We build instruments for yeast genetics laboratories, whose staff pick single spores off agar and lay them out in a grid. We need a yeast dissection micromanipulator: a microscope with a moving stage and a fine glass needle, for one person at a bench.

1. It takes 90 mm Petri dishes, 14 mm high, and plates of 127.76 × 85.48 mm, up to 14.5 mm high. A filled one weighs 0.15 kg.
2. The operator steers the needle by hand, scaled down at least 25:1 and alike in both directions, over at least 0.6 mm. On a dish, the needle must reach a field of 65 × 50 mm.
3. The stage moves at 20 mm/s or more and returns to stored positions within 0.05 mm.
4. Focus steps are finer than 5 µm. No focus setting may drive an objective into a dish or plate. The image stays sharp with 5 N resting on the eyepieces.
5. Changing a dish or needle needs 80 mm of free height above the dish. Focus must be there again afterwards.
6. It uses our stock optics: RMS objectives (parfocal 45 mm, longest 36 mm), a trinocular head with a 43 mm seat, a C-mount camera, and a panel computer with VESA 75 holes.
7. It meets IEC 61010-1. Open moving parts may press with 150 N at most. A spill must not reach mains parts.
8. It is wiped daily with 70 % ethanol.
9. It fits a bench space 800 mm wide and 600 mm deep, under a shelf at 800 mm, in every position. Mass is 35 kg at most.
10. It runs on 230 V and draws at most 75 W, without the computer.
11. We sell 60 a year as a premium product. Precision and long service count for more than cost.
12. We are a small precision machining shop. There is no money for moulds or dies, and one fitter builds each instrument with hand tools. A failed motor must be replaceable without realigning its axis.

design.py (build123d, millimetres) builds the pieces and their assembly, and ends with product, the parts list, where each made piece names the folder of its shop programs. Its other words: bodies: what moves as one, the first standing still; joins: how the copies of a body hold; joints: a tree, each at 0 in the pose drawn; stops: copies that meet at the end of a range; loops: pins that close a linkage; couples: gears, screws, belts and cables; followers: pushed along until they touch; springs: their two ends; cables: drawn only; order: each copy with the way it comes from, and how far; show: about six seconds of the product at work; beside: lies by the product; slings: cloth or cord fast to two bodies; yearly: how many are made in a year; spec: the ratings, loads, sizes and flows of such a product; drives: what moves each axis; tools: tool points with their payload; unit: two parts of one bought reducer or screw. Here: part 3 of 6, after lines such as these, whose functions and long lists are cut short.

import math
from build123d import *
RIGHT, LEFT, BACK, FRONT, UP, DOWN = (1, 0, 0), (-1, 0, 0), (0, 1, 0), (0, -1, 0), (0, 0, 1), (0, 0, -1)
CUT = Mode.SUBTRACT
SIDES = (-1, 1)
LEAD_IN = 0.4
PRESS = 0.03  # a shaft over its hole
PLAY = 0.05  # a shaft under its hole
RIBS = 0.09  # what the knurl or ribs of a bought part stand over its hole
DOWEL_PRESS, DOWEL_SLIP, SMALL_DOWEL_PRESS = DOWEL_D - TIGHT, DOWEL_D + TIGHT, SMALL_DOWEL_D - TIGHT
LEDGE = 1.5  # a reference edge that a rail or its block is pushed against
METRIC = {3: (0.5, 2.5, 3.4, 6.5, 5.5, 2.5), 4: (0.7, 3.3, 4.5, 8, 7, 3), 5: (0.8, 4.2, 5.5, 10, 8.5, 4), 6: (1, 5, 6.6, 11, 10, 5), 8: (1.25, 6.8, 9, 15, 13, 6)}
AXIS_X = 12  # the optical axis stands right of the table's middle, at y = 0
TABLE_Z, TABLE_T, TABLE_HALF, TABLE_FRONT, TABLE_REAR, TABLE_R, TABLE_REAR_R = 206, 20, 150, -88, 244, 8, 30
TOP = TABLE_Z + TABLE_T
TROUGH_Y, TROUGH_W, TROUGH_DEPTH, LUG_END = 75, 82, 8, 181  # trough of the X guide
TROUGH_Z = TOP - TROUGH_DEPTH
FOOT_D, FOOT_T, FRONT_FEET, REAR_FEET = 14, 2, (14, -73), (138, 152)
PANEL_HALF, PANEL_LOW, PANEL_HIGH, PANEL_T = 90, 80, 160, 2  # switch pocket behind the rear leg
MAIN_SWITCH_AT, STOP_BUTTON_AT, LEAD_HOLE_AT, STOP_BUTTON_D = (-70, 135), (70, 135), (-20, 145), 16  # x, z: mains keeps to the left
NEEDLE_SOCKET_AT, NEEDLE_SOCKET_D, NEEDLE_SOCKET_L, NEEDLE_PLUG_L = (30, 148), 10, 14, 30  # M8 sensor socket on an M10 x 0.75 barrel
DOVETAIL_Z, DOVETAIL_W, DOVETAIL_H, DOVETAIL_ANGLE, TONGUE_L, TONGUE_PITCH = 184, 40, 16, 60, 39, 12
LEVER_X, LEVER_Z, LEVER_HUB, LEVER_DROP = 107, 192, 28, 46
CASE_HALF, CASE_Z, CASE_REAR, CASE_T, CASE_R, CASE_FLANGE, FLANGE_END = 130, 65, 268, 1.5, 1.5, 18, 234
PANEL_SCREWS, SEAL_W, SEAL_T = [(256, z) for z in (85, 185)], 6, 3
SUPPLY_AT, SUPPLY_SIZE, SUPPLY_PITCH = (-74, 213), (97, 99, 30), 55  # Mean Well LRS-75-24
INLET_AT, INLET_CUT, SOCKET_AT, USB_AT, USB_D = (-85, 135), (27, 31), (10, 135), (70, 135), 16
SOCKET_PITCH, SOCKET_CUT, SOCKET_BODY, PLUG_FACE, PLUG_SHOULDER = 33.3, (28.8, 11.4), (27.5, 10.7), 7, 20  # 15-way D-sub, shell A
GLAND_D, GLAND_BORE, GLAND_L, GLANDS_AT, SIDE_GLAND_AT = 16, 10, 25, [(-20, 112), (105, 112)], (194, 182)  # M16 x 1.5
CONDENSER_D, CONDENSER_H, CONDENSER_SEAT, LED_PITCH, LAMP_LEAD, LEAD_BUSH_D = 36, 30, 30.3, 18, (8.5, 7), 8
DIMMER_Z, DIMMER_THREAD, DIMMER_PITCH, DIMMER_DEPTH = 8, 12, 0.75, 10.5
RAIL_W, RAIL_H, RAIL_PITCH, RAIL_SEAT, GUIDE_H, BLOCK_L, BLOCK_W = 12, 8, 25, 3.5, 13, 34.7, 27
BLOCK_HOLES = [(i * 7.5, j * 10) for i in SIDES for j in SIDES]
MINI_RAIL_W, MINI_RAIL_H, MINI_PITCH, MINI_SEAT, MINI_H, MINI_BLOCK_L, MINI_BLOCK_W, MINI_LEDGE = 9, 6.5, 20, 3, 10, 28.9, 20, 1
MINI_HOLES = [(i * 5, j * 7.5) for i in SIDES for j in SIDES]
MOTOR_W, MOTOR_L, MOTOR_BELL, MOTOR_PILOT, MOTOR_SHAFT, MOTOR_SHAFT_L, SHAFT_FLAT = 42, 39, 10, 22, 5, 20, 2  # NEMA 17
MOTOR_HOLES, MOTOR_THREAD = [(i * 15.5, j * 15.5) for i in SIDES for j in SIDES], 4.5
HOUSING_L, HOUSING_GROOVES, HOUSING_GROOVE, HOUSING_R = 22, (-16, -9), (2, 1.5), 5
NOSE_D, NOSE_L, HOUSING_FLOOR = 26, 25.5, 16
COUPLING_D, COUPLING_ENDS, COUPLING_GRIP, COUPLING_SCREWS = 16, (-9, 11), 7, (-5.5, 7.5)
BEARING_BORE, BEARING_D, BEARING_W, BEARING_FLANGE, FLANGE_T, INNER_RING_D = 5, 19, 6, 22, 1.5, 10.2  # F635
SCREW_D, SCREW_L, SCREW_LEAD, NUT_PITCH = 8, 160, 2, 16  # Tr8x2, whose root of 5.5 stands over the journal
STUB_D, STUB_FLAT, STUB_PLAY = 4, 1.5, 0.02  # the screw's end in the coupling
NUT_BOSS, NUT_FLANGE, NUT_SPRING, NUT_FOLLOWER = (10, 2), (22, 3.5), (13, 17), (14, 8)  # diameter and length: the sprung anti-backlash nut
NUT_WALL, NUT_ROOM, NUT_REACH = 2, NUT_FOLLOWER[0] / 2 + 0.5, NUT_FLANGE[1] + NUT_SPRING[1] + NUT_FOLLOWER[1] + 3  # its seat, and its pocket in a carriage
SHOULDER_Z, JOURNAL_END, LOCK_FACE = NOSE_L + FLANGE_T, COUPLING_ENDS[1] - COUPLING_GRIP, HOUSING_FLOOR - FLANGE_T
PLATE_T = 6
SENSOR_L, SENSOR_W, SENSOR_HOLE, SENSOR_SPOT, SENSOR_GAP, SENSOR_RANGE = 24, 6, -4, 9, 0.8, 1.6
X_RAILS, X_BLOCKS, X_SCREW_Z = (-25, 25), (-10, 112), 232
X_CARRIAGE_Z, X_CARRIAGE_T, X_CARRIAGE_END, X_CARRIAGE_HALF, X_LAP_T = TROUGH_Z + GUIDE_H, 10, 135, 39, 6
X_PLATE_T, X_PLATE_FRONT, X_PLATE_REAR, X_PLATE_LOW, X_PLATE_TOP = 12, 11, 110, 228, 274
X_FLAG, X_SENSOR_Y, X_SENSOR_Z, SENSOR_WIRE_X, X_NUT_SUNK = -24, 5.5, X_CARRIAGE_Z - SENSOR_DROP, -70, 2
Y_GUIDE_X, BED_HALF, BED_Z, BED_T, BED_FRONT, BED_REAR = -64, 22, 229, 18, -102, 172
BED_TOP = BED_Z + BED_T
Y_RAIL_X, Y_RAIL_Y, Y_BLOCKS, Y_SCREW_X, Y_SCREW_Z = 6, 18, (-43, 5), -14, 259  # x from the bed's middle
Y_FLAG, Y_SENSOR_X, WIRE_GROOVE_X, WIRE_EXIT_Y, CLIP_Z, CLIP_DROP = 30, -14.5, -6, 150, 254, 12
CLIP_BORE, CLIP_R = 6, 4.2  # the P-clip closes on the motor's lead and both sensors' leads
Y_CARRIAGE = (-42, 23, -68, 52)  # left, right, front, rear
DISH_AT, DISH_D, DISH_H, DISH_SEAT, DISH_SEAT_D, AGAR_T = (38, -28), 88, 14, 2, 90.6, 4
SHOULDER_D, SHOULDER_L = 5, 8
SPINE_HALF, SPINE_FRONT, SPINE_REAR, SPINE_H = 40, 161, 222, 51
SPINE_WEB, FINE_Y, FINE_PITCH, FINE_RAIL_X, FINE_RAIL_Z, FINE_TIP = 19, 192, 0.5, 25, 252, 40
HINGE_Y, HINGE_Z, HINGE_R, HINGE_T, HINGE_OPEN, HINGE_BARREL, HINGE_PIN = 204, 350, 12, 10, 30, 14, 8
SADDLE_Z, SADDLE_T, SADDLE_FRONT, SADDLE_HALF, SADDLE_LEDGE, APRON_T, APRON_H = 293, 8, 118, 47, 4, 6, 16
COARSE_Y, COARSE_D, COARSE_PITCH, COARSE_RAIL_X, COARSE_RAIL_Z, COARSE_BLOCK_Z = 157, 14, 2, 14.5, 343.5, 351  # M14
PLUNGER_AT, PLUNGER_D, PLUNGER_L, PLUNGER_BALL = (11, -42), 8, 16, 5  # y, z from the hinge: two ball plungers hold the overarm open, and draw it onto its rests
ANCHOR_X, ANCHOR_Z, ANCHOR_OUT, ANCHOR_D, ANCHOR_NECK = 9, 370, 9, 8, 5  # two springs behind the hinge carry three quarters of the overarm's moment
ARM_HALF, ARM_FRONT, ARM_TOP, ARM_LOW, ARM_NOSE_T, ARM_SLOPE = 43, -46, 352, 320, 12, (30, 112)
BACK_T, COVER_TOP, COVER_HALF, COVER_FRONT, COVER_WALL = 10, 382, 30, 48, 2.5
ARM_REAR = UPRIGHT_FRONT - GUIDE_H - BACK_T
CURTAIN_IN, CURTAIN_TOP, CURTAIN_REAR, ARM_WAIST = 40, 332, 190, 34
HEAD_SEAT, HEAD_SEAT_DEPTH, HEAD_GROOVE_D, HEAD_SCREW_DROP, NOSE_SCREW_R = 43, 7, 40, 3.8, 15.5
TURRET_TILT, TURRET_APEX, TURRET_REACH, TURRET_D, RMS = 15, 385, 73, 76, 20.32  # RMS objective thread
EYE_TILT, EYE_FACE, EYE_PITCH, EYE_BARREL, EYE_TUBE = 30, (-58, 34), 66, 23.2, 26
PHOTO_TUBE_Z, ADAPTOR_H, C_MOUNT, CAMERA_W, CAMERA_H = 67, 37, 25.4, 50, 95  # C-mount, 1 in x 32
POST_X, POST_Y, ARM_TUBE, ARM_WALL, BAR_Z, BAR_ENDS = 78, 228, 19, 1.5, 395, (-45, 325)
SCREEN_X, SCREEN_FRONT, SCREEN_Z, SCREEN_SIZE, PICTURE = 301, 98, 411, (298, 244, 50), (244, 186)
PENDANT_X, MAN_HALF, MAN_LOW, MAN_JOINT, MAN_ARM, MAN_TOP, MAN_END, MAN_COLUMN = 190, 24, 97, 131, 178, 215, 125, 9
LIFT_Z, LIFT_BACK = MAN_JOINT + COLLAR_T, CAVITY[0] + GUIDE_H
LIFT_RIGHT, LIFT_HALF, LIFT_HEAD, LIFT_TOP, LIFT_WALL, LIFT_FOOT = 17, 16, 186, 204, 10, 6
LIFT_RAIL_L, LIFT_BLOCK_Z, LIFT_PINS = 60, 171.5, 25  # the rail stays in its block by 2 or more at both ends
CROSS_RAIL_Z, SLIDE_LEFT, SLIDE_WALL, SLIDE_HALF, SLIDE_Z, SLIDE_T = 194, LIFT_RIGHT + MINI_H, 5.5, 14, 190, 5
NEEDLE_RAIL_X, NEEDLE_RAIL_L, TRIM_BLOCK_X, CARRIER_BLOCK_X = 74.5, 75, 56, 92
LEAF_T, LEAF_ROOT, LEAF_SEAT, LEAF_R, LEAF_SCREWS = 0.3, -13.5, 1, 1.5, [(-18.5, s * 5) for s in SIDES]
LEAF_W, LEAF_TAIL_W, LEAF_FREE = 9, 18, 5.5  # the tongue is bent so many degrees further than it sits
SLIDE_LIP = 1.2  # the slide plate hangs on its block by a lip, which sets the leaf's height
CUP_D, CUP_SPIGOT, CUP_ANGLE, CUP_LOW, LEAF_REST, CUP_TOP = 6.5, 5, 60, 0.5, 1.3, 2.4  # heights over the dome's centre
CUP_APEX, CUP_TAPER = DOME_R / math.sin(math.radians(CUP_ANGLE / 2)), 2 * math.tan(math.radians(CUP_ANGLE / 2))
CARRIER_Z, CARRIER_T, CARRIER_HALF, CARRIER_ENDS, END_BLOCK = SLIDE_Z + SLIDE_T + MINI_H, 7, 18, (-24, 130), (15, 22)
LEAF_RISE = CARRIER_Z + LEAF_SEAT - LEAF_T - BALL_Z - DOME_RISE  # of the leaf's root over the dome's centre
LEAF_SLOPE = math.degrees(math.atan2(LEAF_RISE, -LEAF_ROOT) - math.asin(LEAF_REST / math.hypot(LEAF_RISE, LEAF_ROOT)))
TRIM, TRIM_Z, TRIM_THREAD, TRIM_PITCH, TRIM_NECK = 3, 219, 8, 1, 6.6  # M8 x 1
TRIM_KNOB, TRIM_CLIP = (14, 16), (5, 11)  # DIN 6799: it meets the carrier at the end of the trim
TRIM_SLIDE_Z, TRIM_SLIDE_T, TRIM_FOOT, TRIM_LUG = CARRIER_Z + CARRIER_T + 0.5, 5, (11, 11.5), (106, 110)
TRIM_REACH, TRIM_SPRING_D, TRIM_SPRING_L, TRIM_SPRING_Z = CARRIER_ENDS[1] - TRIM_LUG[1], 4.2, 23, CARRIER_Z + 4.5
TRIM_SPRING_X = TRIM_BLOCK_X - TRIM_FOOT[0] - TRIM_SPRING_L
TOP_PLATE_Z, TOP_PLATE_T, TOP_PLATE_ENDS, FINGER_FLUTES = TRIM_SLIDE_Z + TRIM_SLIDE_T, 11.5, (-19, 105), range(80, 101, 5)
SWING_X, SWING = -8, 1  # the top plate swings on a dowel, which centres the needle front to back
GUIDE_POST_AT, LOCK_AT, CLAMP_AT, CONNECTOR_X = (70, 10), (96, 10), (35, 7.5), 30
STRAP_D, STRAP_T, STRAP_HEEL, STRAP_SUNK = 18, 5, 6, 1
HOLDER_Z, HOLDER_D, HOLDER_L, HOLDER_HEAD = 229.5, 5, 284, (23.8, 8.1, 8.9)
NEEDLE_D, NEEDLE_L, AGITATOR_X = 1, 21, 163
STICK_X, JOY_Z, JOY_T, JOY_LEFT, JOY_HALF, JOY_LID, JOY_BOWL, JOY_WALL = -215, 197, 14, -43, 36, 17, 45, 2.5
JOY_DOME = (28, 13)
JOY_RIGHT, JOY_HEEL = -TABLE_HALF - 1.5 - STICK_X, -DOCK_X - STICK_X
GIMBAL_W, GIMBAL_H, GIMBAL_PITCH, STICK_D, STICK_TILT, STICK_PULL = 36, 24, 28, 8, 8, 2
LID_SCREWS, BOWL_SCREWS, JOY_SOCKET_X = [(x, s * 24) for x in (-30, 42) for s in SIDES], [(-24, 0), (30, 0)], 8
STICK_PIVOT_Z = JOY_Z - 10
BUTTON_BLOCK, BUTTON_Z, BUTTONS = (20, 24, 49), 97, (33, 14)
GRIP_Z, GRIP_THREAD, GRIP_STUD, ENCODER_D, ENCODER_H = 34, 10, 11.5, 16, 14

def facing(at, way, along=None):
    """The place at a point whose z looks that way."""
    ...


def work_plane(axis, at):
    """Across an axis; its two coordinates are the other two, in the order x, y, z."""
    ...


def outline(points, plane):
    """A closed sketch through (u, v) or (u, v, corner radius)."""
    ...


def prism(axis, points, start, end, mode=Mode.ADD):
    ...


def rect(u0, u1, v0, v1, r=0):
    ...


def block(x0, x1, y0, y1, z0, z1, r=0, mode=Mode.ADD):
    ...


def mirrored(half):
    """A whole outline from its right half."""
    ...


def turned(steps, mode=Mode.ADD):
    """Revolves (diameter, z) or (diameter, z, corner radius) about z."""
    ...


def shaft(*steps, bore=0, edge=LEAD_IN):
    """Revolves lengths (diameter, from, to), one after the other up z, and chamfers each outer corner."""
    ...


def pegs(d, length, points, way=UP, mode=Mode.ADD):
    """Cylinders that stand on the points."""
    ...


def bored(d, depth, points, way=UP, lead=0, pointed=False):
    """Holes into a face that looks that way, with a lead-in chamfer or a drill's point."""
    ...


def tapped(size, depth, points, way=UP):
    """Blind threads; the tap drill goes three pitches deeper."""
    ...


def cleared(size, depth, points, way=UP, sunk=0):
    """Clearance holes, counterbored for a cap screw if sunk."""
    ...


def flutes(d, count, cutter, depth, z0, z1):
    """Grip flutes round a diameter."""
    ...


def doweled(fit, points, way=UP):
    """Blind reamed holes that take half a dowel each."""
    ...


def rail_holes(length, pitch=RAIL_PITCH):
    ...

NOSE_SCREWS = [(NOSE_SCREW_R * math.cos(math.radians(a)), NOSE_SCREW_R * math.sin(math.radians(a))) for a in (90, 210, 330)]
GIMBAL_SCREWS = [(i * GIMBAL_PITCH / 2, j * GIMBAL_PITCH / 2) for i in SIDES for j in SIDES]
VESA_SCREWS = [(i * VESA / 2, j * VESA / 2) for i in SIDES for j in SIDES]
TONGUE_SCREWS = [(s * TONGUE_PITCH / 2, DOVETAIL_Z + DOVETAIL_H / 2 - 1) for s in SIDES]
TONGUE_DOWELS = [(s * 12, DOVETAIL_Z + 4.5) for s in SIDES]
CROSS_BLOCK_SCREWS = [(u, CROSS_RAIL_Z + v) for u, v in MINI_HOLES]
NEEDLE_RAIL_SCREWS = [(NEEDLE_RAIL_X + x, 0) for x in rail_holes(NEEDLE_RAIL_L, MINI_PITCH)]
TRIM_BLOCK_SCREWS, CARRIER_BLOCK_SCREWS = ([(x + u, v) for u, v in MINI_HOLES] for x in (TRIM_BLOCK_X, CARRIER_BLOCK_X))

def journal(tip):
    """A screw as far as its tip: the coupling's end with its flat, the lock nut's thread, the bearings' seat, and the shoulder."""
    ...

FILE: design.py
def make_slide_plate():
    """Rides front to back on the lift slide's ball guide, and carries the guide that runs along the holder."""
    low, top, end = CROSS_RAIL_Z - MINI_BLOCK_W / 2 - SLIDE_Z, CROSS_RAIL_Z + MINI_BLOCK_W / 2 - SLIDE_Z, NEEDLE_RAIL_X + NEEDLE_RAIL_L / 2
    with BuildPart() as plate:
        block(SLIDE_LEFT, SLIDE_LEFT + SLIDE_WALL, -SLIDE_HALF, SLIDE_HALF, low, top)
        block(SLIDE_LEFT - LEDGE, SLIDE_LEFT + SLIDE_WALL, -SLIDE_HALF, SLIDE_HALF, top, top + SLIDE_LIP)
        block(SLIDE_LEFT, end, -SLIDE_HALF, SLIDE_HALF, 0, SLIDE_T)
        block(end - NEEDLE_RAIL_L, end, MINI_RAIL_W / 2, SLIDE_HALF, SLIDE_T, SLIDE_T + MINI_LEDGE)
        cleared(3, SLIDE_WALL, [(SLIDE_LEFT, y, z - SLIDE_Z) for y, z in CROSS_BLOCK_SCREWS], LEFT)
        bored(3, SLIDE_T, [(*p, SLIDE_T) for p in NEEDLE_RAIL_SCREWS])
    return plate.part

def make_carrier():
    (left, right), (length, high), (foot, half) = CARRIER_ENDS, END_BLOCK, TRIM_FOOT
    well, way = TRIM_SPRING_Z - CARRIER_Z - TRIM_SPRING_D / 2 - 0.2, TRIM_SPRING_D / 2 + 0.2
    with BuildPart() as carrier:
        prism("y", [(left, 0), (right, 0, 4), (right, high, 6), (right - length, high), (right - length, CARRIER_T), (left, CARRIER_T)], -CARRIER_HALF, CARRIER_HALF)
        block(left, SLIDE_LEFT + SLIDE_WALL + 1.5, -CARRIER_HALF, CARRIER_HALF, 0, LEAF_SEAT, mode=CUT)
        block(LEAF_ROOT - 0.5, 8, -CARRIER_HALF, CARRIER_HALF, 0, 2.5, mode=CUT)  # the leaf is free here
        block(TRIM_BLOCK_X - foot - TRIM, TRIM_BLOCK_X + foot + TRIM, -half - 1, half + 1, 0, CARRIER_T, 3.2, CUT)  # its ends stop the trim slide's foot
        block(TRIM_SPRING_X, TRIM_BLOCK_X, -way, way, well, CARRIER_T, mode=CUT)
        block(TRIM_SPRING_X, TRIM_SPRING_X + 4, -2 * way, 2 * way, well, CARRIER_T, 1.6, CUT)
        cleared(3, CARRIER_T, [(*p, CARRIER_T) for p in CARRIER_BLOCK_SCREWS], sunk=3.5)
        bored(3, CARRIER_T, [(*p, 0) for p in LEAF_SCREWS], DOWN)
        bored(TRIM_THREAD, length, [(right, 0, TRIM_Z - CARRIER_Z)], RIGHT)
    return carrier.part


def make_drive_leaf():
    """Its narrow tongue is sprung by 1.3, so it presses its cup on the pendant's dome with 4 to 8 N whatever the tolerances; z = 0 is the dome's centre."""
    tail, tip, half, tongue, shoulder = -23, 5, LEAF_TAIL_W / 2, LEAF_W / 2, LEAF_ROOT - 1.2
    end, shift = LEAF_RISE - (tip + 1 - LEAF_ROOT) * math.tan(math.radians(LEAF_SLOPE)), LEAF_T * math.tan(math.radians(LEAF_SLOPE / 2))
    with BuildPart() as leaf:
        prism("y", [(tail, LEAF_RISE), (LEAF_ROOT, LEAF_RISE, LEAF_R), (tip + 1, end), (tip + 1 + shift, end + LEAF_T), (LEAF_ROOT + shift, LEAF_RISE + LEAF_T, LEAF_R + LEAF_T), (tail, LEAF_RISE + LEAF_T)], -half, half)
        prism("z", [(tail, -half, 1), (shoulder, -half, 1), (shoulder, -tongue, 1), (tip, -tongue, 3), (tip, tongue, 3), (shoulder, tongue, 1), (shoulder, half, 1), (tail, half, 1)], 0, 3, Mode.INTERSECT)
        pegs(CUP_SPIGOT + 0.1, 3, [(0, 0, 0)], Vector(UP).rotate(Axis.Y, LEAF_SLOPE), CUT)
        cleared(3, LEAF_T, [(*p, LEAF_RISE + LEAF_T) for p in LEAF_SCREWS])
    return leaf.part


def make_drive_cup():
    """Its cone sits on the dome without play, and takes the carrier along both ways; z = 0 is the dome's centre."""
    with BuildPart() as cup:
        shaft((CUP_D, CUP_LOW, LEAF_REST), (CUP_SPIGOT, LEAF_REST, CUP_TOP), edge=0)
        turned([(0, 0), (CUP_APEX * CUP_TAPER, 0), (0, CUP_APEX)], CUT)
    return cup.part


def make_trim_slide():
    """Has a block of its own on the carrier's rail; a spring keeps its lug on the trim screw."""
    (foot, half), low = TRIM_FOOT, CARRIER_Z - TRIM_SLIDE_Z
    with BuildPart() as slide:
        block(TOP_PLATE_ENDS[0], TRIM_LUG[1], -CARRIER_HALF, CARRIER_HALF, 0, TRIM_SLIDE_T, 2)
        block(TRIM_BLOCK_X - foot, TRIM_BLOCK_X + foot, -half, half, low, 0, 3.5)
        block(*TRIM_LUG, -8, 8, TRIM_SLIDE_T, TRIM_Z + 5 - TRIM_SLIDE_Z)
        cleared(3, TRIM_SLIDE_T - low, [(*p, TRIM_SLIDE_T) for p in TRIM_BLOCK_SCREWS], sunk=7)
        bored(DOWEL_PRESS, TRIM_SLIDE_T, [(SWING_X, 0, TRIM_SLIDE_T)], lead=0.3)
        bored(3, TRIM_SLIDE_T, [(*GUIDE_POST_AT, TRIM_SLIDE_T)])
        bored(4, TRIM_SLIDE_T, [(*LOCK_AT, TRIM_SLIDE_T)])
    return slide.part


def make_top_plate():
    apex = HOLDER_Z - HOLDER_D / 2 * math.sqrt(2) - TOP_PLATE_Z
    with BuildPart() as plate:
        block(*TOP_PLATE_ENDS, -CARRIER_HALF, CARRIER_HALF, 0, TOP_PLATE_T, 2)
        prism("x", [(0, apex), (4, apex + 4), (-4, apex + 4)], *TOP_PLATE_ENDS, CUT)  # vee for the 5 mm holder
        pegs(6.4, TOP_PLATE_T, [(x, s * (CARRIER_HALF + 2.5), 0) for x in FINGER_FLUTES for s in SIDES], mode=CUT)
        for (x, y), width, spare in ((GUIDE_POST_AT, 5.2, -0.25), (LOCK_AT, 4.6, 0)):  # the post's slot ends the swing
            with BuildSketch():
                with Locations((x, y)):
                    SlotCenterToCenter(2 * math.hypot(x - SWING_X, y) * math.radians(SWING) + spare, width, rotation=90 + math.degrees(math.atan2(y, x - SWING_X)))
            extrude(amount=TOP_PLATE_T, mode=CUT)
        doweled(DOWEL_SLIP, [(SWING_X, 0, 0)], DOWN)
        x, y = CLAMP_AT
        bored(4, TOP_PLATE_T, [(x, y, TOP_PLATE_T)])
        block(x - 11, x + 11, y + STRAP_HEEL - 0.1, CARRIER_HALF + 4, TOP_PLATE_T - STRAP_SUNK, TOP_PLATE_T, 3.2, CUT)  # keeps the strap's heel from turning
    return plate.part


def make_clamp_strap():
    """Stands on its heel and presses the holder into its vee; with the knob slack, the holder comes out to the front."""
    under = HOLDER_Z + HOLDER_D / 2 - TOP_PLATE_Z - TOP_PLATE_T
    with BuildPart() as strap:
        pegs(STRAP_D, STRAP_SUNK + under + STRAP_T, [(0, 0, -STRAP_SUNK)])
        block(-STRAP_D, STRAP_D, -STRAP_D, STRAP_HEEL, -STRAP_SUNK, under, mode=CUT)
        cleared(4, STRAP_T, [(0, 0, under + STRAP_T)])
    return strap.part


def make_guide_post():
    """Its wave washer damps the top plate's swing."""
    shank = TOP_PLATE_T + 0.6
    with BuildPart() as post:
        shaft((3, -TRIM_SLIDE_T, -1), (2.3, -1, 0), (5 - PLAY, 0, shank), (9, shank, shank + 14), edge=0.3)
    return post.part


def make_trim_knob():
    """Screws through the carrier's end, which is z = 0, and pushes the trim slide with its tip."""
    stem = TRIM + 1
    with BuildPart() as knob:
        shaft((6.4, -TRIM_REACH, 1.25 - TRIM_REACH), (TRIM_CLIP[0], 1.25 - TRIM_REACH, 2 - TRIM_REACH), (TRIM_THREAD, 2 - TRIM_REACH, stem - 2), (TRIM_NECK, stem - 2, stem), (10, stem, 10), (TRIM_KNOB[0], 10, 10 + TRIM_KNOB[1]), edge=0.4)
        flutes(TRIM_KNOB[0], 12, 3, 0.5, 10, 10 + TRIM_KNOB[1])
    return knob.part


def make_holder_shank():
    with BuildPart() as shank:
        pegs(HOLDER_D, HOLDER_L - HOLDER_HEAD[0] + 8, [(0, 0, 0)])
    return shank.part


def make_holder_head():
    length, width, high = HOLDER_HEAD
    with BuildPart() as head:
        Box(length, width, high)
        bored(HOLDER_D + 0.1, 8, [(length / 2, 0, 0)], RIGHT)
        bored(3, length / 2 - 2.4, [(-length / 2, 0, 0)], LEFT)
        bored(2.5, length / 2 + 1, [(-length / 2, 0, 0)], LEFT)
        bored(NEEDLE_D + 0.1, high, [(0, 0, high / 2)])
    return head.part


# Joystick: x from the stick

def make_joystick_plate():
    drop, heel = DOVETAIL_Z - JOY_Z, JOY_RIGHT - 10
    with BuildPart() as plate:
        block(JOY_LEFT, JOY_RIGHT, -JOY_HALF, JOY_HALF, 0, JOY_T, 6)
        block(heel, JOY_HEEL, -MAN_HALF, MAN_HALF, drop, TABLE_Z - 2 - JOY_Z)
        bored(22, JOY_T, [(0, 0, JOY_T)])
        block(JOY_SOCKET_X - SOCKET_CUT[0] / 2, JOY_SOCKET_X + SOCKET_CUT[0] / 2, 20, JOY_HALF + 6, (JOY_T - SOCKET_CUT[1]) / 2, JOY_T, 3.2, CUT)
        cleared(3, JOY_T, [(*p, JOY_T) for p in GIMBAL_SCREWS], sunk=7)
        cleared(3, JOY_T, [(*p, 0) for p in LID_SCREWS], DOWN, 9)
        bored(3, JOY_T, [(*p, JOY_T) for p in BOWL_SCREWS])
        tapped(3, 7, [(JOY_SOCKET_X + s * SOCKET_PITCH / 2, JOY_HALF, JOY_T / 2) for s in SIDES], BACK)
        tapped(4, 11, [(JOY_HEEL, y, z - JOY_Z) for y, z in TONGUE_SCREWS], RIGHT)
        doweled(DOWEL_SLIP, [(JOY_HEEL, y, z - JOY_Z) for y, z in TONGUE_DOWELS], RIGHT)
    return plate.part


def make_joystick_lid():
    wall, dome, top = JOY_WALL, JOY_DOME[0], JOY_LID + JOY_DOME[1]
    with BuildPart() as lid:
        for inset, mode in ((0, Mode.ADD), (wall, CUT)):
            loft([outline(rect(JOY_LEFT + k, JOY_RIGHT - k, k - JOY_HALF, JOY_HALF - k, 6 - inset), Plane.XY.offset(z)) for z, k in ((0, 0.5 + inset), (JOY_LID - inset, 4.5 + inset))], mode=mode)
        turned([(0, JOY_LID - 1), (dome, JOY_LID - 1), (dome, top, 9), (0, top)])
        turned([(0, 0), (dome - 2 * wall, 0), (dome - 2 * wall, top - wall, 9 - wall), (0, top - wall)], CUT)
        pegs(8, JOY_LID - 1, [(*p, 0) for p in LID_SCREWS])
        bored(2.3, 11, [(*p, 0) for p in LID_SCREWS], DOWN)
    return lid.part


def make_joystick_bowl():
    wall = JOY_WALL
    with BuildPart() as bowl:
        for inset, mode in ((0, Mode.ADD), (wall, CUT)):
            loft([outline(rect(JOY_LEFT + k, JOY_RIGHT - 9 - k, k - JOY_HALF - j, JOY_HALF + j - k, 5 - inset), Plane.XY.offset(z)) for z, k, j in ((inset - JOY_BOWL, 11 + inset, 2), (0, 2 + inset, 0))], mode=mode)
        pegs(9, JOY_BOWL - 1, [(*p, 1 - JOY_BOWL) for p in BOWL_SCREWS])
        cleared(3, JOY_BOWL, [(*p, -JOY_BOWL) for p in BOWL_SCREWS], DOWN, 3.5)
        bored(22, wall, [(0, 0, -JOY_BOWL)], DOWN)
    return bowl.part


def make_button_block():
    w, d, high = BUTTON_BLOCK
    with BuildPart() as buttons:
        block(-w / 2, w / 2, -d / 2, d / 2, 0, high, 3)
        bored(STICK_D, 9, [(0, 0, high)], lead=LEAD_IN)
        bored(4.5, high - 9, [(0, 0, high - 9)])
        bored(GRIP_THREAD, GRIP_STUD + 1.5, [(0, 0, 0)], DOWN)  # M10 x 1
        bored(GRIP_THREAD - 1, GRIP_STUD + 5, [(0, 0, 0)], DOWN)
        bored(4, d / 2, [(0, d / 2, high - 4.5)], BACK)
        for z in BUTTONS:
            prism("y", rect(-6, 6, z - 5, z + 5, 1.6), -d / 2, -d / 2 + 6, CUT)
            bored(3.2, d / 2 - 6, [(0, 6 - d / 2, z)], FRONT, lead=0.5)
    return buttons.part


def make_grip():
    high = BUTTON_Z - GRIP_Z
    with BuildPart() as grip:
        turned([(6, 0), (27, 0), (33, 14, 25), (22, 38, 60), (23, high), (GRIP_THREAD - 1.6, high), (GRIP_THREAD - 1.6, high + 1.6), (GRIP_THREAD, high + 1.6), (GRIP_THREAD, high + GRIP_STUD - 0.7), (GRIP_THREAD - 1.4, high + GRIP_STUD), (6, high + GRIP_STUD)])
        bored(ENCODER_D + 0.1, ENCODER_H, [(0, 0, 0)], DOWN, lead=LEAD_IN)
        bored(3, 17, [(0, 17, ENCODER_H / 2)], BACK)  # the encoder's set screw
    return grip.part


def make_focus_knob():
    with BuildPart() as knob:
        turned([(0, -15), (21, -15, 4), (26.5, -0.5), (25.5, 0), (0, 0)])
        bored(6, 11, [(0, 0, 0)], lead=LEAD_IN, pointed=True)
        bored(4, 13, [(0, 13, -5)], BACK)
    return knob.part


# Standard parts

def socket(key, depth, z):
    with BuildSketch(Plane.XY.offset(z)) as hexagon:
        RegularPolygon(key / 2, 6, major_radius=False)
    extrude(hexagon.sketch, -depth, mode=CUT)


def make_cap_screw(size, length):
    head, key = METRIC[size][4:]
    with BuildPart() as screw:
        turned([(0, -length), (0.76 * size, -length), (size, 0.12 * size - length), (size, 0), (head, 0), (head, 0.9 * size), (0.9 * head, size), (0, size)])
        socket(key, 0.55 * size, size)
    return screw.part


def make_button_screw(size, length):
    with BuildPart() as screw:
        turned([(0, -length), (0.76 * size, -length), (size, 0.12 * size - length), (size, 0), (1.9 * size, 0), (1.9 * size, 0.1 * size), (1.5 * size, 0.37 * size), (0.85 * size, 0.55 * size), (0, 0.55 * size)])
        socket(METRIC[size][5] - 0.5, 0.35 * size, 0.55 * size)
    return screw.part


def make_set_screw(size, length):
    with BuildPart() as screw:
        turned([(0, -length), (0.76 * size, -length), (size, 0.12 * size - length), (size, 0), (0, 0)])
        socket(size / 2, size / 2, 0)
    return screw.part


def make_tapping_screw(size, length):
    with BuildPart() as screw:
        turned([(0, -length), (0.6, -length), (size, 0.8 * size - length), (size, 0), (5.5, 0), (5.5, 1.4), (3.6, 2.4), (0, 2.4)])
        block(-1.4, 1.4, -0.3, 0.3, 1.1, 2.4, mode=CUT)
        block(-0.3, 0.3, -1.4, 1.4, 1.1, 2.4, mode=CUT)
    return screw.part


def make_shoulder_screw():
    with BuildPart() as screw:
        shaft((4, -SHOULDER_L - 5.5, -SHOULDER_L), (SHOULDER_D, -SHOULDER_L, 0), (9, 0, 4), edge=0.2)
        socket(3, 2.5, 4)
    return screw.part


def make_thumb_screw(size, length, head_d, head_h, point=0):
    with BuildPart() as screw:
        shaft(*[(0.75 * size, -length, point - length)] * bool(point), (size, point - length, 0), (head_d, 0, head_h), edge=0.3)
        flutes(head_d, 12, head_d / 6, head_d / 20, 0, head_h)
    return screw.part


def make_ball_screw():
    with BuildPart() as screw:
        turned([(0, ARM_WALL - ARM_TUBE - 12), (4.8, ARM_WALL - ARM_TUBE - 12, 2.39), (4.8, -11.5), (6, -11.5), (6, 0), (0, 0)])
        with Locations((0, 0, 6)):
            Sphere(7)
    return screw.part


def make_ring(bore, d, high):
    with BuildPart() as ring:
        shaft((d, 0, high), bore=bore, edge=0)
    return ring.part


def make_dowel(d, length):
    with BuildPart() as pin:
        shaft((d, 0, length), edge=d / 10)
    return pin.part


def make_e_clip(groove, d):
    with BuildPart() as clip:
        shaft((d, 0, 0.7), bore=groove, edge=0)
        block(0, d, -0.43 * groove, 0.43 * groove, 0, 0.7, mode=CUT)
    return clip.part


def make_nut(size, flats=None, high=None):
    with BuildPart() as nut:
        with BuildSketch():
            RegularPolygon((flats or METRIC[size][4]) / 2, 6, major_radius=False)
            Circle(size / 2, mode=CUT)
        extrude(amount=high or 0.8 * size)
    return nut.part


def make_o_ring():
    with BuildPart() as ring:
        Torus(7.25, 0.75)
    return ring.part


def make_foot():
    with BuildPart() as foot:
        turned([(0, -FOOT_T), (FOOT_D - 2.2, -FOOT_T), (FOOT_D, 0), (0, 0)])
    return foot.part


def make_flanged(bore, d, length, flange_d, flange_t):
    """A bush or a ring whose flange stands on z = 0."""
    with BuildPart() as bush:
        shaft((d, -length, 0), (flange_d, 0, flange_t), bore=bore, edge=0.2)
    return bush.part


# Bought guides and drives

def rail_section(half, high, top):
    return mirrored([(half, 0), (half, high - 3.5), (half - 1, high - 2.5), (half, high - 1.5), (half, top)])


def make_rail(length, width=RAIL_W, high=RAIL_H, pitch=RAIL_PITCH, seat=RAIL_SEAT):
    with BuildPart() as rail:
        prism("x", rail_section(width / 2, high, high), -length / 2, length / 2)
        bored(3.5, high, [(x, 0, high) for x in rail_holes(length, pitch)])
        bored(6, high - seat, [(x, 0, high) for x in rail_holes(length, pitch)])
    return rail.part


def make_mini_rail(length):
    return make_rail(length, MINI_RAIL_W, MINI_RAIL_H, MINI_PITCH, MINI_SEAT)


def make_guide_block(length=BLOCK_L, holes=BLOCK_HOLES):
    with BuildPart() as guide:
        block(-length / 2, length / 2, -BLOCK_W / 2, BLOCK_W / 2, 3, GUIDE_H, 1)
        prism("x", rail_section(RAIL_W / 2 + 0.003, RAIL_H, RAIL_H + 0.5), -length / 2, length / 2, CUT)
        bored(3, 4, [(*p, GUIDE_H) for p in holes])
    return guide.part


def make_mini_block():
    with BuildPart() as guide:
        block(-MINI_BLOCK_L / 2, MINI_BLOCK_L / 2, -MINI_BLOCK_W / 2, MINI_BLOCK_W / 2, 2, MINI_H, 1)
        prism("x", rail_section(MINI_RAIL_W / 2 + 0.001, MINI_RAIL_H, MINI_RAIL_H + 0.3), -MINI_BLOCK_L / 2, MINI_BLOCK_L / 2, CUT)  # its balls are preloaded
        bored(3, 3, [(*p, MINI_H) for p in MINI_HOLES])
    return guide.part


def motor_section(z0, z1, corner):
    half = MOTOR_W / 2
    prism("z", mirrored([(half - corner, -half), (half, corner - half), (half, half - corner), (half - corner, half)]), z0, z1)


def make_stator():
    face, rear = -HOUSING_L, MOTOR_BELL - HOUSING_L - MOTOR_L
    with BuildPart() as stator:
        motor_section(rear, face, 5)
        pegs(MOTOR_PILOT, 2, [(0, 0, face)])
        bored(MOTOR_SHAFT + PLAY, 24, [(0, 0, face + 2)])
        bored(16.1, 12.1, [(0, 0, face - 5.95)])
        bored(3, MOTOR_THREAD, [(*p, face) for p in MOTOR_HOLES])
    return stator.part


def make_end_bell():
    rear = -HOUSING_L - MOTOR_L
    with BuildPart() as bell:
        motor_section(rear, rear + MOTOR_BELL, 3)
        block(-8, 8, MOTOR_W / 2, MOTOR_W / 2 + 4, rear + 1, rear + MOTOR_BELL - 1)  # keyed socket
        bored(6.2, 3, [(*p, rear) for p in MOTOR_HOLES], DOWN)
        pegs(5.4, 2.4, [(*p, rear + 0.6) for p in MOTOR_HOLES])  # the heads of its own tie screws
        with Locations(*[(*p, rear + 1) for p in MOTOR_HOLES]):
            Box(3, 0.7, 2, mode=CUT)
            Box(0.7, 3, 2, mode=CUT)
        bored(9, 1.5, [(0, 0, rear)], DOWN)
    return bell.part


def make_rotor():
    face = -HOUSING_L
    with BuildPart() as rotor:
        shaft((MOTOR_SHAFT, face - 21.5, face - 18), (16, face - 18, face - 6), (MOTOR_SHAFT, face - 6, face + MOTOR_SHAFT_L), edge=0.2)
        block(SHAFT_FLAT, MOTOR_SHAFT, -MOTOR_SHAFT, MOTOR_SHAFT, face + 5, face + MOTOR_SHAFT_L, mode=CUT)
    return rotor.part


def make_coupling():
    """Its beams are cut in the length between the two shafts."""
    low, high = COUPLING_ENDS
    with BuildPart() as coupling:
        shaft((COUPLING_D, low, low + COUPLING_GRIP), (COUPLING_D - 1, low + COUPLING_GRIP, JOURNAL_END), (COUPLING_D, JOURNAL_END, high), bore=STUB_D, edge=0.2)
        bored(MOTOR_SHAFT, COUPLING_GRIP + 1, [(0, 0, low)], DOWN)
        bored(3, COUPLING_D / 2, [(COUPLING_D / 2, 0, z) for z in COUPLING_SCREWS], RIGHT)
    return coupling.part


def make_outer_ring():
    """With its shields; its flange stands on z = 0."""
    low, shield = FLANGE_T - BEARING_W, BEARING_D - 2.5
    with BuildPart() as ring:
        shaft((BEARING_D, low, 0), (BEARING_FLANGE, 0, FLANGE_T), bore=INNER_RING_D + 0.1, edge=0.3)
        bored(shield, 0.4, [(0, 0, FLANGE_T)])
        bored(shield, 0.4, [(0, 0, low)], DOWN)
    return ring.part


def make_lead_screw():
    with BuildPart() as screw:
        journal(SHOULDER_Z + SCREW_L)
    return screw.part


def make_lead_nut():
    """Its flange lies under z = 0; behind it a spring pushes the second half against the other flank."""
    flange, spring, coils = -NUT_FLANGE[1], -NUT_FLANGE[1] - NUT_SPRING[1], 11
    pitch = NUT_SPRING[1] / coils
    wire = [(NUT_SPRING[0] - 2 * (1 - k % 2), spring + k * pitch, spring + (k + 1) * pitch) for k in range(coils)]
    with BuildPart() as nut:
        shaft((NUT_FOLLOWER[0], spring - NUT_FOLLOWER[1], spring), *wire, (NUT_FLANGE[0], flange, 0), (NUT_BOSS[0], 0, NUT_BOSS[1]), bore=SCREW_D + PLAY, edge=0.3)
        bored(3, NUT_FLANGE[1], [(s * NUT_PITCH / 2, 0, 0) for s in SIDES])
    return nut.part


def make_sensor():
    with BuildPart() as sensor:
        block(-SENSOR_L / 2, SENSOR_L / 2, -SENSOR_W / 2, SENSOR_W / 2, 0, SENSOR_W)
        block(SENSOR_HOLE - 3.2, SENSOR_HOLE + 3.2, -SENSOR_W, SENSOR_W, 3, SENSOR_W, mode=CUT)
        bored(3.2, 3, [(SENSOR_HOLE, 0, 3)])
    return sensor.part


def make_bellows(width, high, length, pleats, flap=0):
    """A pleated hood, open below, along z; a flap closes what stands over its far plate."""
    def section(inset, z):
        w, h, c, t = width / 2 - inset, high - inset, 8 - inset / 2, 1
        return outline(mirrored([(w, h - c), (w - c, h)])[1:] + [(-w, 0), (t - w, 0), (t - w, h - c - t / 2), (c - w + t / 2, h - t), (w - c - t / 2, h - t), (w - t, h - c - t / 2), (w - t, 0), (w, 0), (w, h - c)], Plane.XY.offset(z))

    with BuildPart() as bellows:
        loft([section(1.5 * (k % 2), k * length / (2 * pleats)) for k in range(2 * pleats + 1)], ruled=True)
        if flap:
            prism("z", mirrored([(width / 2 - 8 + flap, high - flap), (width / 2 - 8, high)]), length - 0.5, length)
    return bellows.part


def make_curtain():
    high, pleats = CURTAIN_TOP - SADDLE_Z - SADDLE_LEDGE, 7
    edge = [(3 * (k % 2), k * high / (2 * pleats)) for k in range(2 * pleats + 1)]
    with BuildPart() as curtain:
        prism("y", edge + [(x + 4, z) for x, z in reversed(edge)], (SADDLE_FRONT - CURTAIN_REAR) / 2, (CURTAIN_REAR - SADDLE_FRONT) / 2)
    return curtain.part


def make_hinge_barrel():
    with BuildPart() as barrel:
        shaft((HINGE_BARREL + RIBS, -HINGE_T, 0), (20, 0, 4), edge=0.5)
        bored(HINGE_PIN, 9, [(0, 0, -HINGE_T)], DOWN)  # its clips grip the shaft
        bored(11.1, 4.1, [(0, 0, -1.95)])
    return barrel.part


def make_hinge_shaft():
    with BuildPart() as pin:
        shaft((HINGE_PIN + RIBS, -HINGE_T - 10, -6), (11, -6, -2), edge=0.4)
    return pin.part


def make_spring_anchor():
    """Its shoulder stands on z = 0, and the spring's hook lies in its neck."""
    with BuildPart() as anchor:
        shaft((5, -8, 0), (ANCHOR_D, 0, ANCHOR_OUT - 1.5), (ANCHOR_NECK, ANCHOR_OUT - 1.5, ANCHOR_OUT + 1.5), (ANCHOR_D, ANCHOR_OUT + 1.5, ANCHOR_OUT + 4.5), edge=0.3)
        socket(3, 2.5, ANCHOR_OUT + 4.5)
    return anchor.part


def make_plunger():
    with BuildPart() as plunger:
        shaft((PLUNGER_D, -PLUNGER_L, 0), edge=0.6)
        bored(PLUNGER_BALL + PLAY, PLUNGER_BALL, [(0, 0, -PLUNGER_L)], DOWN)
        socket(4, 4, 0)
    return plunger.part


def make_plunger_ball():
    with BuildPart() as ball:
        Sphere(PLUNGER_BALL / 2)
    return ball.part


def make_clamp_lever(thread, reach, hub):
    """The stud points to -z and the handle to -y; a long one ends in a round-nosed pin."""
    with BuildPart() as lever:
        shaft((6, -thread, 0), (13, 0, hub - 9), (15, hub - 9, hub), edge=0.5)
        if reach > thread:
            turned([(0, -reach), (4.8, -reach, 2.39), (4.8, -thread), (0, -thread)])
        rings = [(-3, 12, 8, hub - 5), (-18, 10, 6, hub - 2), (-LEVER_DROP, 10.5, 5, hub + 5)]
        loft([outline(rect(-w / 2, w / 2, z - t / 2, z + t / 2, 2), work_plane("y", y)) for y, w, t, z in rings], ruled=True)
        bored(7, 1.5, [(0, 0, hub)])
        socket(3, 2, hub - 1.5)
    return lever.part


# Bought optics

def make_condenser():
    with BuildPart() as condenser:
        shaft((CONDENSER_D, 0, CONDENSER_H), (26, CONDENSER_H, CONDENSER_H + 11))
    return condenser.part


def make_lamp():
    with BuildPart() as lamp:
        block(-6, 6, -12, 12, 0, 1.6, 2)
        turned([(0, 1.6), (6, 1.6), (6, 4.6, 2.9), (0, 4.6)])
        bored(3.2, 1.6, [(0, s * LED_PITCH / 2, 1.6) for s in SIDES])
    return lamp.part


def make_dimmer():
    with BuildPart() as dimmer:
        shaft((DIMMER_THREAD, -9, 0), (14, 0, 2), (8, 2, 3), (15, 3, 13))
        flutes(15, 12, 2.5, 0.7, 3, 13)
    return dimmer.part


TURRET_AXIS = Rot(-TURRET_TILT, 0, 0)
TURRET_TOP = 16 - TURRET_REACH


def turret_seat(k):
    """The shoulder of place k on the turret, from the point where the objectives' axes meet."""
    return Rot(0, 0, 90 * k) * Rot(TURRET_TILT, 0, 0) * Pos(0, 0, -TURRET_REACH)


def make_nosepiece_mount():
    apex = Pos(0, 0, TURRET_APEX - ARM_TOP + ARM_NOSE_T) * TURRET_AXIS
    with BuildPart() as mount:
        with Locations(apex * Pos(0, 0, TURRET_TOP + 0.05)):
            Cylinder(32, 30, align=(Align.CENTER, Align.CENTER, Align.MIN))
            Cylinder(2.5, 8, align=(Align.CENTER, Align.CENTER, Align.MAX))
        with Locations(apex * Pos(0, 0, TURRET_TOP - 7)):
            Cylinder(3.5, 2)
        block(-50, 50, -60, 50, 0, 40, mode=CUT)
        bored(14, 24, [(0, 0, 0)])
        bored(3, 6, [(*p, 0) for p in NOSE_SCREWS])
    return mount.part


def make_turret():
    slope, centre = math.tan(math.radians(TURRET_TILT)), -TURRET_REACH / math.cos(math.radians(TURRET_TILT))
    rim = TURRET_D / 2 - 3
    with BuildPart() as turret:
        turned([(0, centre + 5 * slope), (10, centre + 5 * slope), (2 * rim, centre + rim * slope), (TURRET_D - 1, centre + rim * slope), (TURRET_D, centre + rim * slope + 0.5), (TURRET_D, TURRET_TOP), (5.05, TURRET_TOP), (5.05, TURRET_TOP - 5.95), (7.1, TURRET_TOP - 5.95), (7.1, TURRET_TOP - 8.05), (0, TURRET_TOP - 8.05)])
        flutes(TURRET_D, 48, 2, 0.4, centre + rim * slope + 1, TURRET_TOP - 1)
        for k in range(4):
            with Locations(turret_seat(k)):
                Cylinder(12.5, 6, align=(Align.CENTER, Align.CENTER, Align.MAX), mode=CUT)
                Cylinder(RMS / 2, 5.5, align=(Align.CENTER, Align.CENTER, Align.MIN), mode=CUT)
                Cylinder(7, 24, align=(Align.CENTER, Align.CENTER, Align.MIN), mode=CUT)
    return turret.part


def make_objective(length):
    with BuildPart() as objective:
        turned([(0, 1 - length), (9, 1 - length), (10, -length), (15, -length), (22, 5 - length), (22, -16), (21, -16), (21, -14.5), (22, -14.5), (22, -8), (24, -7), (24, 0), (RMS, 0), (RMS, 4.5), (13, 4.5), (13, 0), (0, 0)])
    return objective.part


def make_dust_cap():
    with BuildPart() as cap:
        shaft((23, -3.5, 0), (RMS, 0, 4))
    return cap.part


EYE_PLACE = Pos(0, *EYE_FACE) * Rot(90 - EYE_TILT, 0, 0)  # z looks toward the user
FACE_T = 14


def make_head():
    back = [(EYE_PLACE * Pos(0, v, -FACE_T)).position for v in (-25, 25)]
    with BuildPart() as head:
        shaft((HEAD_SEAT - 0.1, 0.3 - HEAD_SEAT_DEPTH, -HEAD_SCREW_DROP - 1.6), (HEAD_GROOVE_D, -HEAD_SCREW_DROP - 1.6, 1.6 - HEAD_SCREW_DROP), (HEAD_SEAT - 0.1, 1.6 - HEAD_SCREW_DROP, 0), (56, 0, 3), edge=0.3)
        prism("x", [(back[0].Y, back[0].Z), (back[0].Y + 4, 1), (42, 1, 3), (44, 28, 4), (20, back[1].Z, 4), (back[1].Y, back[1].Z)], -42, 42)
        prism("z", mirrored([(56, back[0].Y, 3), (56, -44, 3), (42, -20)]), 1, back[0].Z)
        shaft((32, back[1].Z - 1, PHOTO_TUBE_Z), (25, PHOTO_TUBE_Z, PHOTO_TUBE_Z + 13))
        bored(16, 20, [(0, 0, PHOTO_TUBE_Z + 13)])
        bored(16, 10, [(0, 0, 0.3 - HEAD_SEAT_DEPTH)], DOWN)
    return head.part


def make_binocular():
    with BuildPart() as binocular:
        block(-67, 67, -25, 25, -FACE_T, 0, 3)
        block(-0.6, 0.6, -25, 25, -2, 0, mode=CUT)  # the two slides meet here
        eyes = [(s * EYE_PITCH / 2, 2, 0) for s in SIDES]
        pegs(38, 5, eyes)
        pegs(33, 15, eyes)
        with Locations(*[(x, y, 11) for x, y, _ in eyes]), PolarLocations(17, 24):  # grip of the dioptre rings
            Cylinder(1, 8, mode=CUT)
        pegs(29, EYE_TUBE, eyes)
        block(-12, 12, -25, -19, -2, 1)  # the plate that keeps the slides in, with its two screws
        bored(3, 0.8, [(s * 8, -22, 1) for s in SIDES])
        bored(EYE_BARREL + PLAY, 24, [(x, y, EYE_TUBE) for x, y, _ in eyes], lead=LEAD_IN)
    return binocular.part


def make_eyepiece():
    with BuildPart() as eyepiece:
        turned([(0, -20), (EYE_BARREL, -20), (EYE_BARREL, 0), (32, 0), (32, 14), (36, 16), (37, 26), (41, 36, 1), (37.5, 36, 0.6), (33, 27), (18, 25), (18, 24), (0, 24.8)])
    return eyepiece.part


def make_adaptor():
    with BuildPart() as adaptor:
        shaft((35, 0, 15), (28, 15, 22), (31, 22, ADAPTOR_H), (C_MOUNT, ADAPTOR_H, ADAPTOR_H + 4), bore=18, edge=0.6)
        bored(25.05, 13.5, [(0, 0, 0)], DOWN)
        bored(4, 8, [(17.5, 0, 7)], RIGHT)
    return adaptor.part


def make_camera():
    half = CAMERA_W / 2
    with BuildPart() as camera:
        block(3 - half, half - 3, 3 - half, half - 3, 0, 12, 4)
        block(-half, half, -half, half, 12, CAMERA_H, 5)
        fillet(camera.faces().sort_by(Axis.Z)[-1].edges(), 1.5)
        bored(C_MOUNT, 8, [(0, 0, 0)], DOWN)
        block(-11, 1, -5.5, 5.5, CAMERA_H - 9, CAMERA_H, mode=CUT)  # USB B socket
        bored(9, 2, [(13, -4, CAMERA_H)])
        block(6, 16, 6, 15, CAMERA_H - 3, CAMERA_H, 1, CUT)  # iris socket
        corners = [(i * (half - 5.5), j * (half - 5.5), CAMERA_H) for i in SIDES for j in SIDES]
        pegs(4.5, 1.2, corners)  # the screws of its rear plate
        with Locations(*[(x, y, z + 1.2) for x, y, z in corners]):
            Box(2.6, 0.6, 1.6, mode=CUT)
            Box(0.6, 2.6, 1.6, mode=CUT)
    return camera.part

def make_camera_plug():
    with BuildPart() as plug:
        block(-6, 6, -5.5 - PRESS, 5.5 + PRESS, -9, 0)
        block(-6.5, 6.5, -6.5, 6.5, 0, 33, 4)
        turned([(0, 33), (9, 33), (6, 42), (0, 42)])
    return plug.part


def make_dish():
    with BuildPart() as dish:
        turned([(DISH_D - 2, 0), (DISH_D, 0), (DISH_D, DISH_H, 1), (0, DISH_H), (0, DISH_H - 1 - AGAR_T), (DISH_D - 2, DISH_H - 1 - AGAR_T)])
    return dish.part


def make_needle():
    with BuildPart() as needle:
        turned([(0, 0), (NEEDLE_D, 0), (NEEDLE_D, NEEDLE_L - 5), (0.3, NEEDLE_L - 3), (0.3, NEEDLE_L), (0, NEEDLE_L)])
    return needle.part


# Bought electrics

def make_computer():
    w, h, deep = SCREEN_SIZE
    with BuildPart() as computer:
        loft([outline(rect(k - w / 2, w / 2 - k, k - h / 2, h / 2 - k, 7 - min(k, 4)), work_plane("y", y)) for y, k in ((0, 6), (5, 0), (20, 0), (24, 14), (deep, 24))], ruled=True)
        loft([outline(rect(-PICTURE[0] / 2 - k, PICTURE[0] / 2 + k, -PICTURE[1] / 2 - k, PICTURE[1] / 2 + k), work_plane("y", y)) for y, k in ((0, 3), (4, 0))], ruled=True, mode=CUT)
        block(-PICTURE[0] / 2 - 4.5, PICTURE[0] / 2 + 4.5, 4, 6.5, -PICTURE[1] / 2 - 4.5, PICTURE[1] / 2 + 4.5, mode=CUT)
        bored(4, 1, [(0, 0, h / 2 - 15)], FRONT)  # power lamp
        bored(4, 8, [(x, deep, z) for x, z in VESA_SCREWS], BACK)
    return computer.part


def make_touch_glass():
    with BuildPart() as glass:
        block(-PICTURE[0] / 2 - 3, PICTURE[0] / 2 + 3, 4, 6, -PICTURE[1] / 2 - 3, PICTURE[1] / 2 + 3)
    return glass.part


def make_supply():
    w, d, high = SUPPLY_SIZE
    with BuildPart() as supply:
        block(-w / 2, w / 2, -d / 2, d / 2, 0, high)
        block(4 - w / 2, w / 2 - 4, d / 2 - 14, d / 2, 16, high, mode=CUT)  # terminal strip
        bored(3, 5, [(0, s * SUPPLY_PITCH / 2, 0) for s in SIDES], DOWN)
    return supply.part


def make_inlet():
    w, h = INLET_CUT
    with BuildPart() as inlet:
        block(-w / 2 - 2, w / 2 + 2, -h / 2 - 2, h / 2 + 2, 0, 2.5, 2)
        block(0.1 - w / 2, w / 2 - 0.1, 0.1 - h / 2, h / 2 - 0.1, -28, 0, 1.2)
        block(-w / 2 - 0.4, w / 2 + 0.4, -4, 4, -CASE_T - 2, -CASE_T)
        prism("z", mirrored([(12, -4), (12, 7), (7, 12)]), -14, 2.5, CUT)
        pegs(3, 12, [(-7, 2, -14), (7, 2, -14), (0, 6, -14)])
        block(-11, 11, -13, -6, 2, 2.5, mode=CUT)  # fuse drawer
    return inlet.part


def make_main_switch():
    with BuildPart() as switch:
        block(-9.5, 9.5, -6.35, 6.35, -11, 0, 1)
        block(-3.9, 3.9, -2.4, 2.4, -17, -11)
        block(-10.5, 10.5, -7.5, 7.5, 0, 2)
        block(-10.1, 10.1, -3, 3, -PANEL_T - 2, -PANEL_T)
        prism("y", [(-8.3, 2), (8.3, 2), (8.3, 5), (-8.3, 3)], -5, 5)
    return switch.part


def make_usb_socket():
    with BuildPart() as usb:
        shaft((USB_D, -20, 0), (21, 0, 2), (17, 2, 4))
    return usb.part


def make_stop_button():
    with BuildPart() as button:
        shaft((STOP_BUTTON_D, -30, 0), (22, 0, 6), (14, 6, 11))
        turned([(0, 11), (30, 11, 1), (30, 19, 5), (0, 21)])
    return button.part


def make_earth_stud():
    with BuildPart() as stud:
        shaft((4, -10, -CASE_T), (4 + RIBS, -CASE_T, 0), (6, 0, 0.4), edge=0.15)
    return stud.part


def make_d_socket(nuts=False):
    """One for the rear of a panel has nuts clinched into its flange."""
    (w, h), holes = SOCKET_BODY, [(s * SOCKET_PITCH / 2, 0, 1) for s in SIDES]
    with BuildPart() as d_socket:
        block(-19.6, 19.6, -6.25, 6.25, 0, 1, 1)
        block(-w / 2, w / 2, -h / 2, h / 2, -8, 0, 3)
        block(-12.3, 12.3, -4, 4, 1, PLUG_FACE, 2.5)
        if nuts:
            pegs(5, 5, holes, DOWN)
        bored(3 if nuts else 3.2, 5, holes)
    return d_socket.part


def make_jack_post(high):
    with BuildPart() as post:
        add(make_nut(3, 5, high))
        shaft((3, -6, 0.5), edge=0.3)
        pegs(4, 0.5, [(0, 0, 0)])
    return post.part


def make_clinch_nut():
    with BuildPart() as nut:
        shaft((4.2, -0.9, 0), (6.3, 0, 1.5), bore=3, edge=0)
    return nut.part


def make_d_plug():
    with BuildPart() as plug:
        prism("y", mirrored([(13.4, 2.7), (13.4, PLUG_FACE), (20, PLUG_FACE), (20, PLUG_SHOULDER), (13.4, PLUG_SHOULDER), (13.4, 26, 3), (7, 40, 2)]), -7, 7)
        block(-12.35, 12.35, -4.05, 4.05, 1, PLUG_FACE, 2.5, CUT)
        bored(3.2, PLUG_SHOULDER, [(s * SOCKET_PITCH / 2, 0, PLUG_SHOULDER) for s in SIDES])
    return plug.part


def make_case_seal():
    with BuildPart() as seal:
        block(2 - CASE_HALF, CASE_HALF - 2, 0, SEAL_W, 0, SEAL_T)
    return seal.part


def make_gland():
    with BuildPart() as gland:
        turned([(GLAND_BORE, -8), (GLAND_D, -8), (GLAND_D, 0), (15.2, 0), (15.2, 5.5), (21.2, 5.5), (21.2, 19), (15.2, GLAND_L), (GLAND_BORE, GLAND_L)])
        add(make_nut(GLAND_BORE, 19, 3.5))
    return gland.part


def make_lead_bush(d=LEAD_BUSH_D, lead=4):
    with BuildPart() as bush:
        shaft((d + 0.3, -8, 0), (d + 3, 0, 3), (d - 1, 3, 10), bore=lead + 0.1)
    return bush.part


def make_needle_socket():
    with BuildPart() as needle_socket:
        shaft((NEEDLE_SOCKET_D, -NEEDLE_SOCKET_L, 0), (13, 0, 4))
        bored(8, 7, [(0, 0, 4)], lead=0.3)
    return needle_socket.part


def make_needle_plug():
    with BuildPart() as plug:
        shaft((8, -6, 0), (10, 0, 8), (9, 8, NEEDLE_PLUG_L - 8), (5, NEEDLE_PLUG_L - 8, NEEDLE_PLUG_L))
    return plug.part


def make_cable_clip():
    """Its screw is at the origin, and its loop lies toward -x."""
    with BuildPart() as clip:
        block(-CLIP_DROP, 4.5, -4.5, 4.5, 0, 2.4)
        pegs(2 * CLIP_R, 9, [(-CLIP_DROP, -4.5, CLIP_R)], BACK)
        bored(CLIP_BORE, 9, [(-CLIP_DROP, 4.5, CLIP_R)], BACK)
        bored(3.4, 2.4, [(0, 0, 2.4)])
    return clip.part


def make_tube_plug():
    with BuildPart() as plug:
        shaft((ARM_TUBE - 2 * ARM_WALL + RIBS, -8, 0), (ARM_TUBE, 0, 3), edge=0.8)
    return plug.part


def make_gimbal_base():
    half = GIMBAL_W / 2
    with BuildPart() as base:
        block(-half, half, -half, half, 10 - GIMBAL_H, 10, 3)
        Sphere(9.05, mode=CUT)
        turned([(0, 10 - GIMBAL_H), (18, 10 - GIMBAL_H), (13.5, 0), (17, 10), (0, 10)], CUT)
        bored(3, 6, [(*p, 10) for p in GIMBAL_SCREWS])
    return base.part


def make_gimbal_pivot():
    with BuildPart() as pivot:
        Sphere(9)
        pegs(11, 22, [(0, 0, -11)])
        bored(STICK_D + PLAY, 22, [(0, 0, 11)])
    return pivot.part


def make_gimbal_shaft():
    with BuildPart() as stick:
        shaft((STICK_D, BUTTON_Z + BUTTON_BLOCK[2] - 9 - STICK_PIVOT_Z, -13), (11, -13, -11), (STICK_D, -11, 11 + STICK_PULL), (11, 11 + STICK_PULL, 16), bore=4.5, edge=0.3)
    return stick.part


def make_thumb_button(high):
    with BuildPart() as button:
        block(-5.9, 5.9, -4.9, 4.9, -6, 0, 1.7)
        block(-7, 7, -high / 2, high / 2, 0, 4, 1.5)
    return button.part


def make_encoder():
    with BuildPart() as encoder:
        pegs(ENCODER_D, ENCODER_H, [(0, 0, 0)])
        bored(6 + PLAY, 3, [(0, 0, 0)], DOWN)
        bored(10.1, 4.1, [(0, 0, 7.05)])
    return encoder.part


def make_encoder_shaft():
    with BuildPart() as pin:
        shaft((6, -11, 3), (10, 3, 7), edge=0.3)
    return pin.part


def make_agitator():
    with BuildPart() as agitator:
        block(-6, 6, -6, 8, -5, 9, 2)
        bored(HOLDER_D, 12, [(6, 0, 0)], RIGHT)
        block(-6, 6, -2.2, 2.2, -5, 0, mode=CUT)
    return agitator.part


def make_agitator_cap():
    with BuildPart() as cap:
        block(-6, 6, -6, 8, 9, 13, 2)
        fillet(cap.faces().sort_by(Axis.Z)[-1].edges(), 1)
    return cap.part


def make_air_connector():
    with BuildPart() as connector:
        shaft((5, -5, 0), (15, 0, 13), (7, 13, 18), edge=0.6)
        pegs(4, 11, [(0, 0, 7)], FRONT)
        bored(2, 12, [(0, 0, 18)])  # from the pad's tube to the agitator's; the stud is blind
        bored(1.5, 11, [(0, -11, 7)], FRONT)
    return connector.part


def make_pad():
    with BuildPart() as pad:
        turned([(0, 0), (80, 0, 2), (84, 6), (90, 8, 1.5), (90, 15, 5), (50, 25, 60), (0, 25)])
        for r, z in ((8, 25), (14, 25), (20, 24.3), (26, 23), (32, 21.1)):  # ribs on the dome
            with Locations((0, 0, z - 0.3)):
                Torus(r, 1)
        pegs(7, 14, [(0, 40, 11)], BACK)
    return pad.part


# Places of the units

OPTICS = Pos(AXIS_X, 0, 0)
Y_GUIDE = Pos(Y_GUIDE_X, 0, 0)
MANIPULATOR = Pos(PENDANT_X, 0, 0)
JOYSTICK = Pos(STICK_X, 0, 0)
DRIVES = [facing((LUG_END + PLATE_T, TROUGH_Y, X_SCREW_Z), LEFT, BACK), facing((Y_GUIDE_X + Y_SCREW_X, BED_REAR + PLATE_T, Y_SCREW_Z), FRONT, UP), facing((AXIS_X, FINE_Y, TOP + SPINE_WEB), UP, BACK)]
MOTORS = [*DRIVES[:2], DRIVES[2] * Rot(0, 0, -90)]  # the focus motor's socket looks to the rear
BEARINGS = [drive * place for drive in DRIVES for place in (Pos(0, 0, NOSE_L), Pos(0, 0, HOUSING_FLOOR) * Rot(180, 0, 0))]
LEAD_NUTS = [facing((X_CARRIAGE_END + X_PLATE_T - X_NUT_SUNK - NUT_WALL, TROUGH_Y, X_SCREW_Z), RIGHT, BACK), facing((Y_GUIDE_X + Y_SCREW_X, Y_CARRIAGE[3] + PLATE_T - NUT_WALL, Y_SCREW_Z), BACK, RIGHT)]
GUIDE_BLOCKS = [
    *[Pos(x, TROUGH_Y + y, TROUGH_Z) for y in X_RAILS for x in X_BLOCKS],
    *[facing((Y_GUIDE_X + Y_RAIL_X, y, BED_TOP), UP, BACK) for y in Y_BLOCKS],
    MANIPULATOR * facing((LIFT_BACK, 0, LIFT_BLOCK_Z), LEFT, UP),
]
MINI_BLOCKS = [MANIPULATOR * facing((LIFT_RIGHT, 0, CROSS_RAIL_Z), RIGHT, BACK), *[MANIPULATOR * Pos(x, 0, SLIDE_Z + SLIDE_T) for x in (TRIM_BLOCK_X, CARRIER_BLOCK_X)]]
LONG_BLOCKS = [
    *[facing((AXIS_X + s * FINE_RAIL_X, SPINE_FRONT, FINE_RAIL_Z), FRONT, UP) for s in SIDES],
    *[facing((AXIS_X + s * COARSE_RAIL_X, ARM_REAR + BACK_T, COARSE_BLOCK_Z), BACK, UP) for s in SIDES],
]
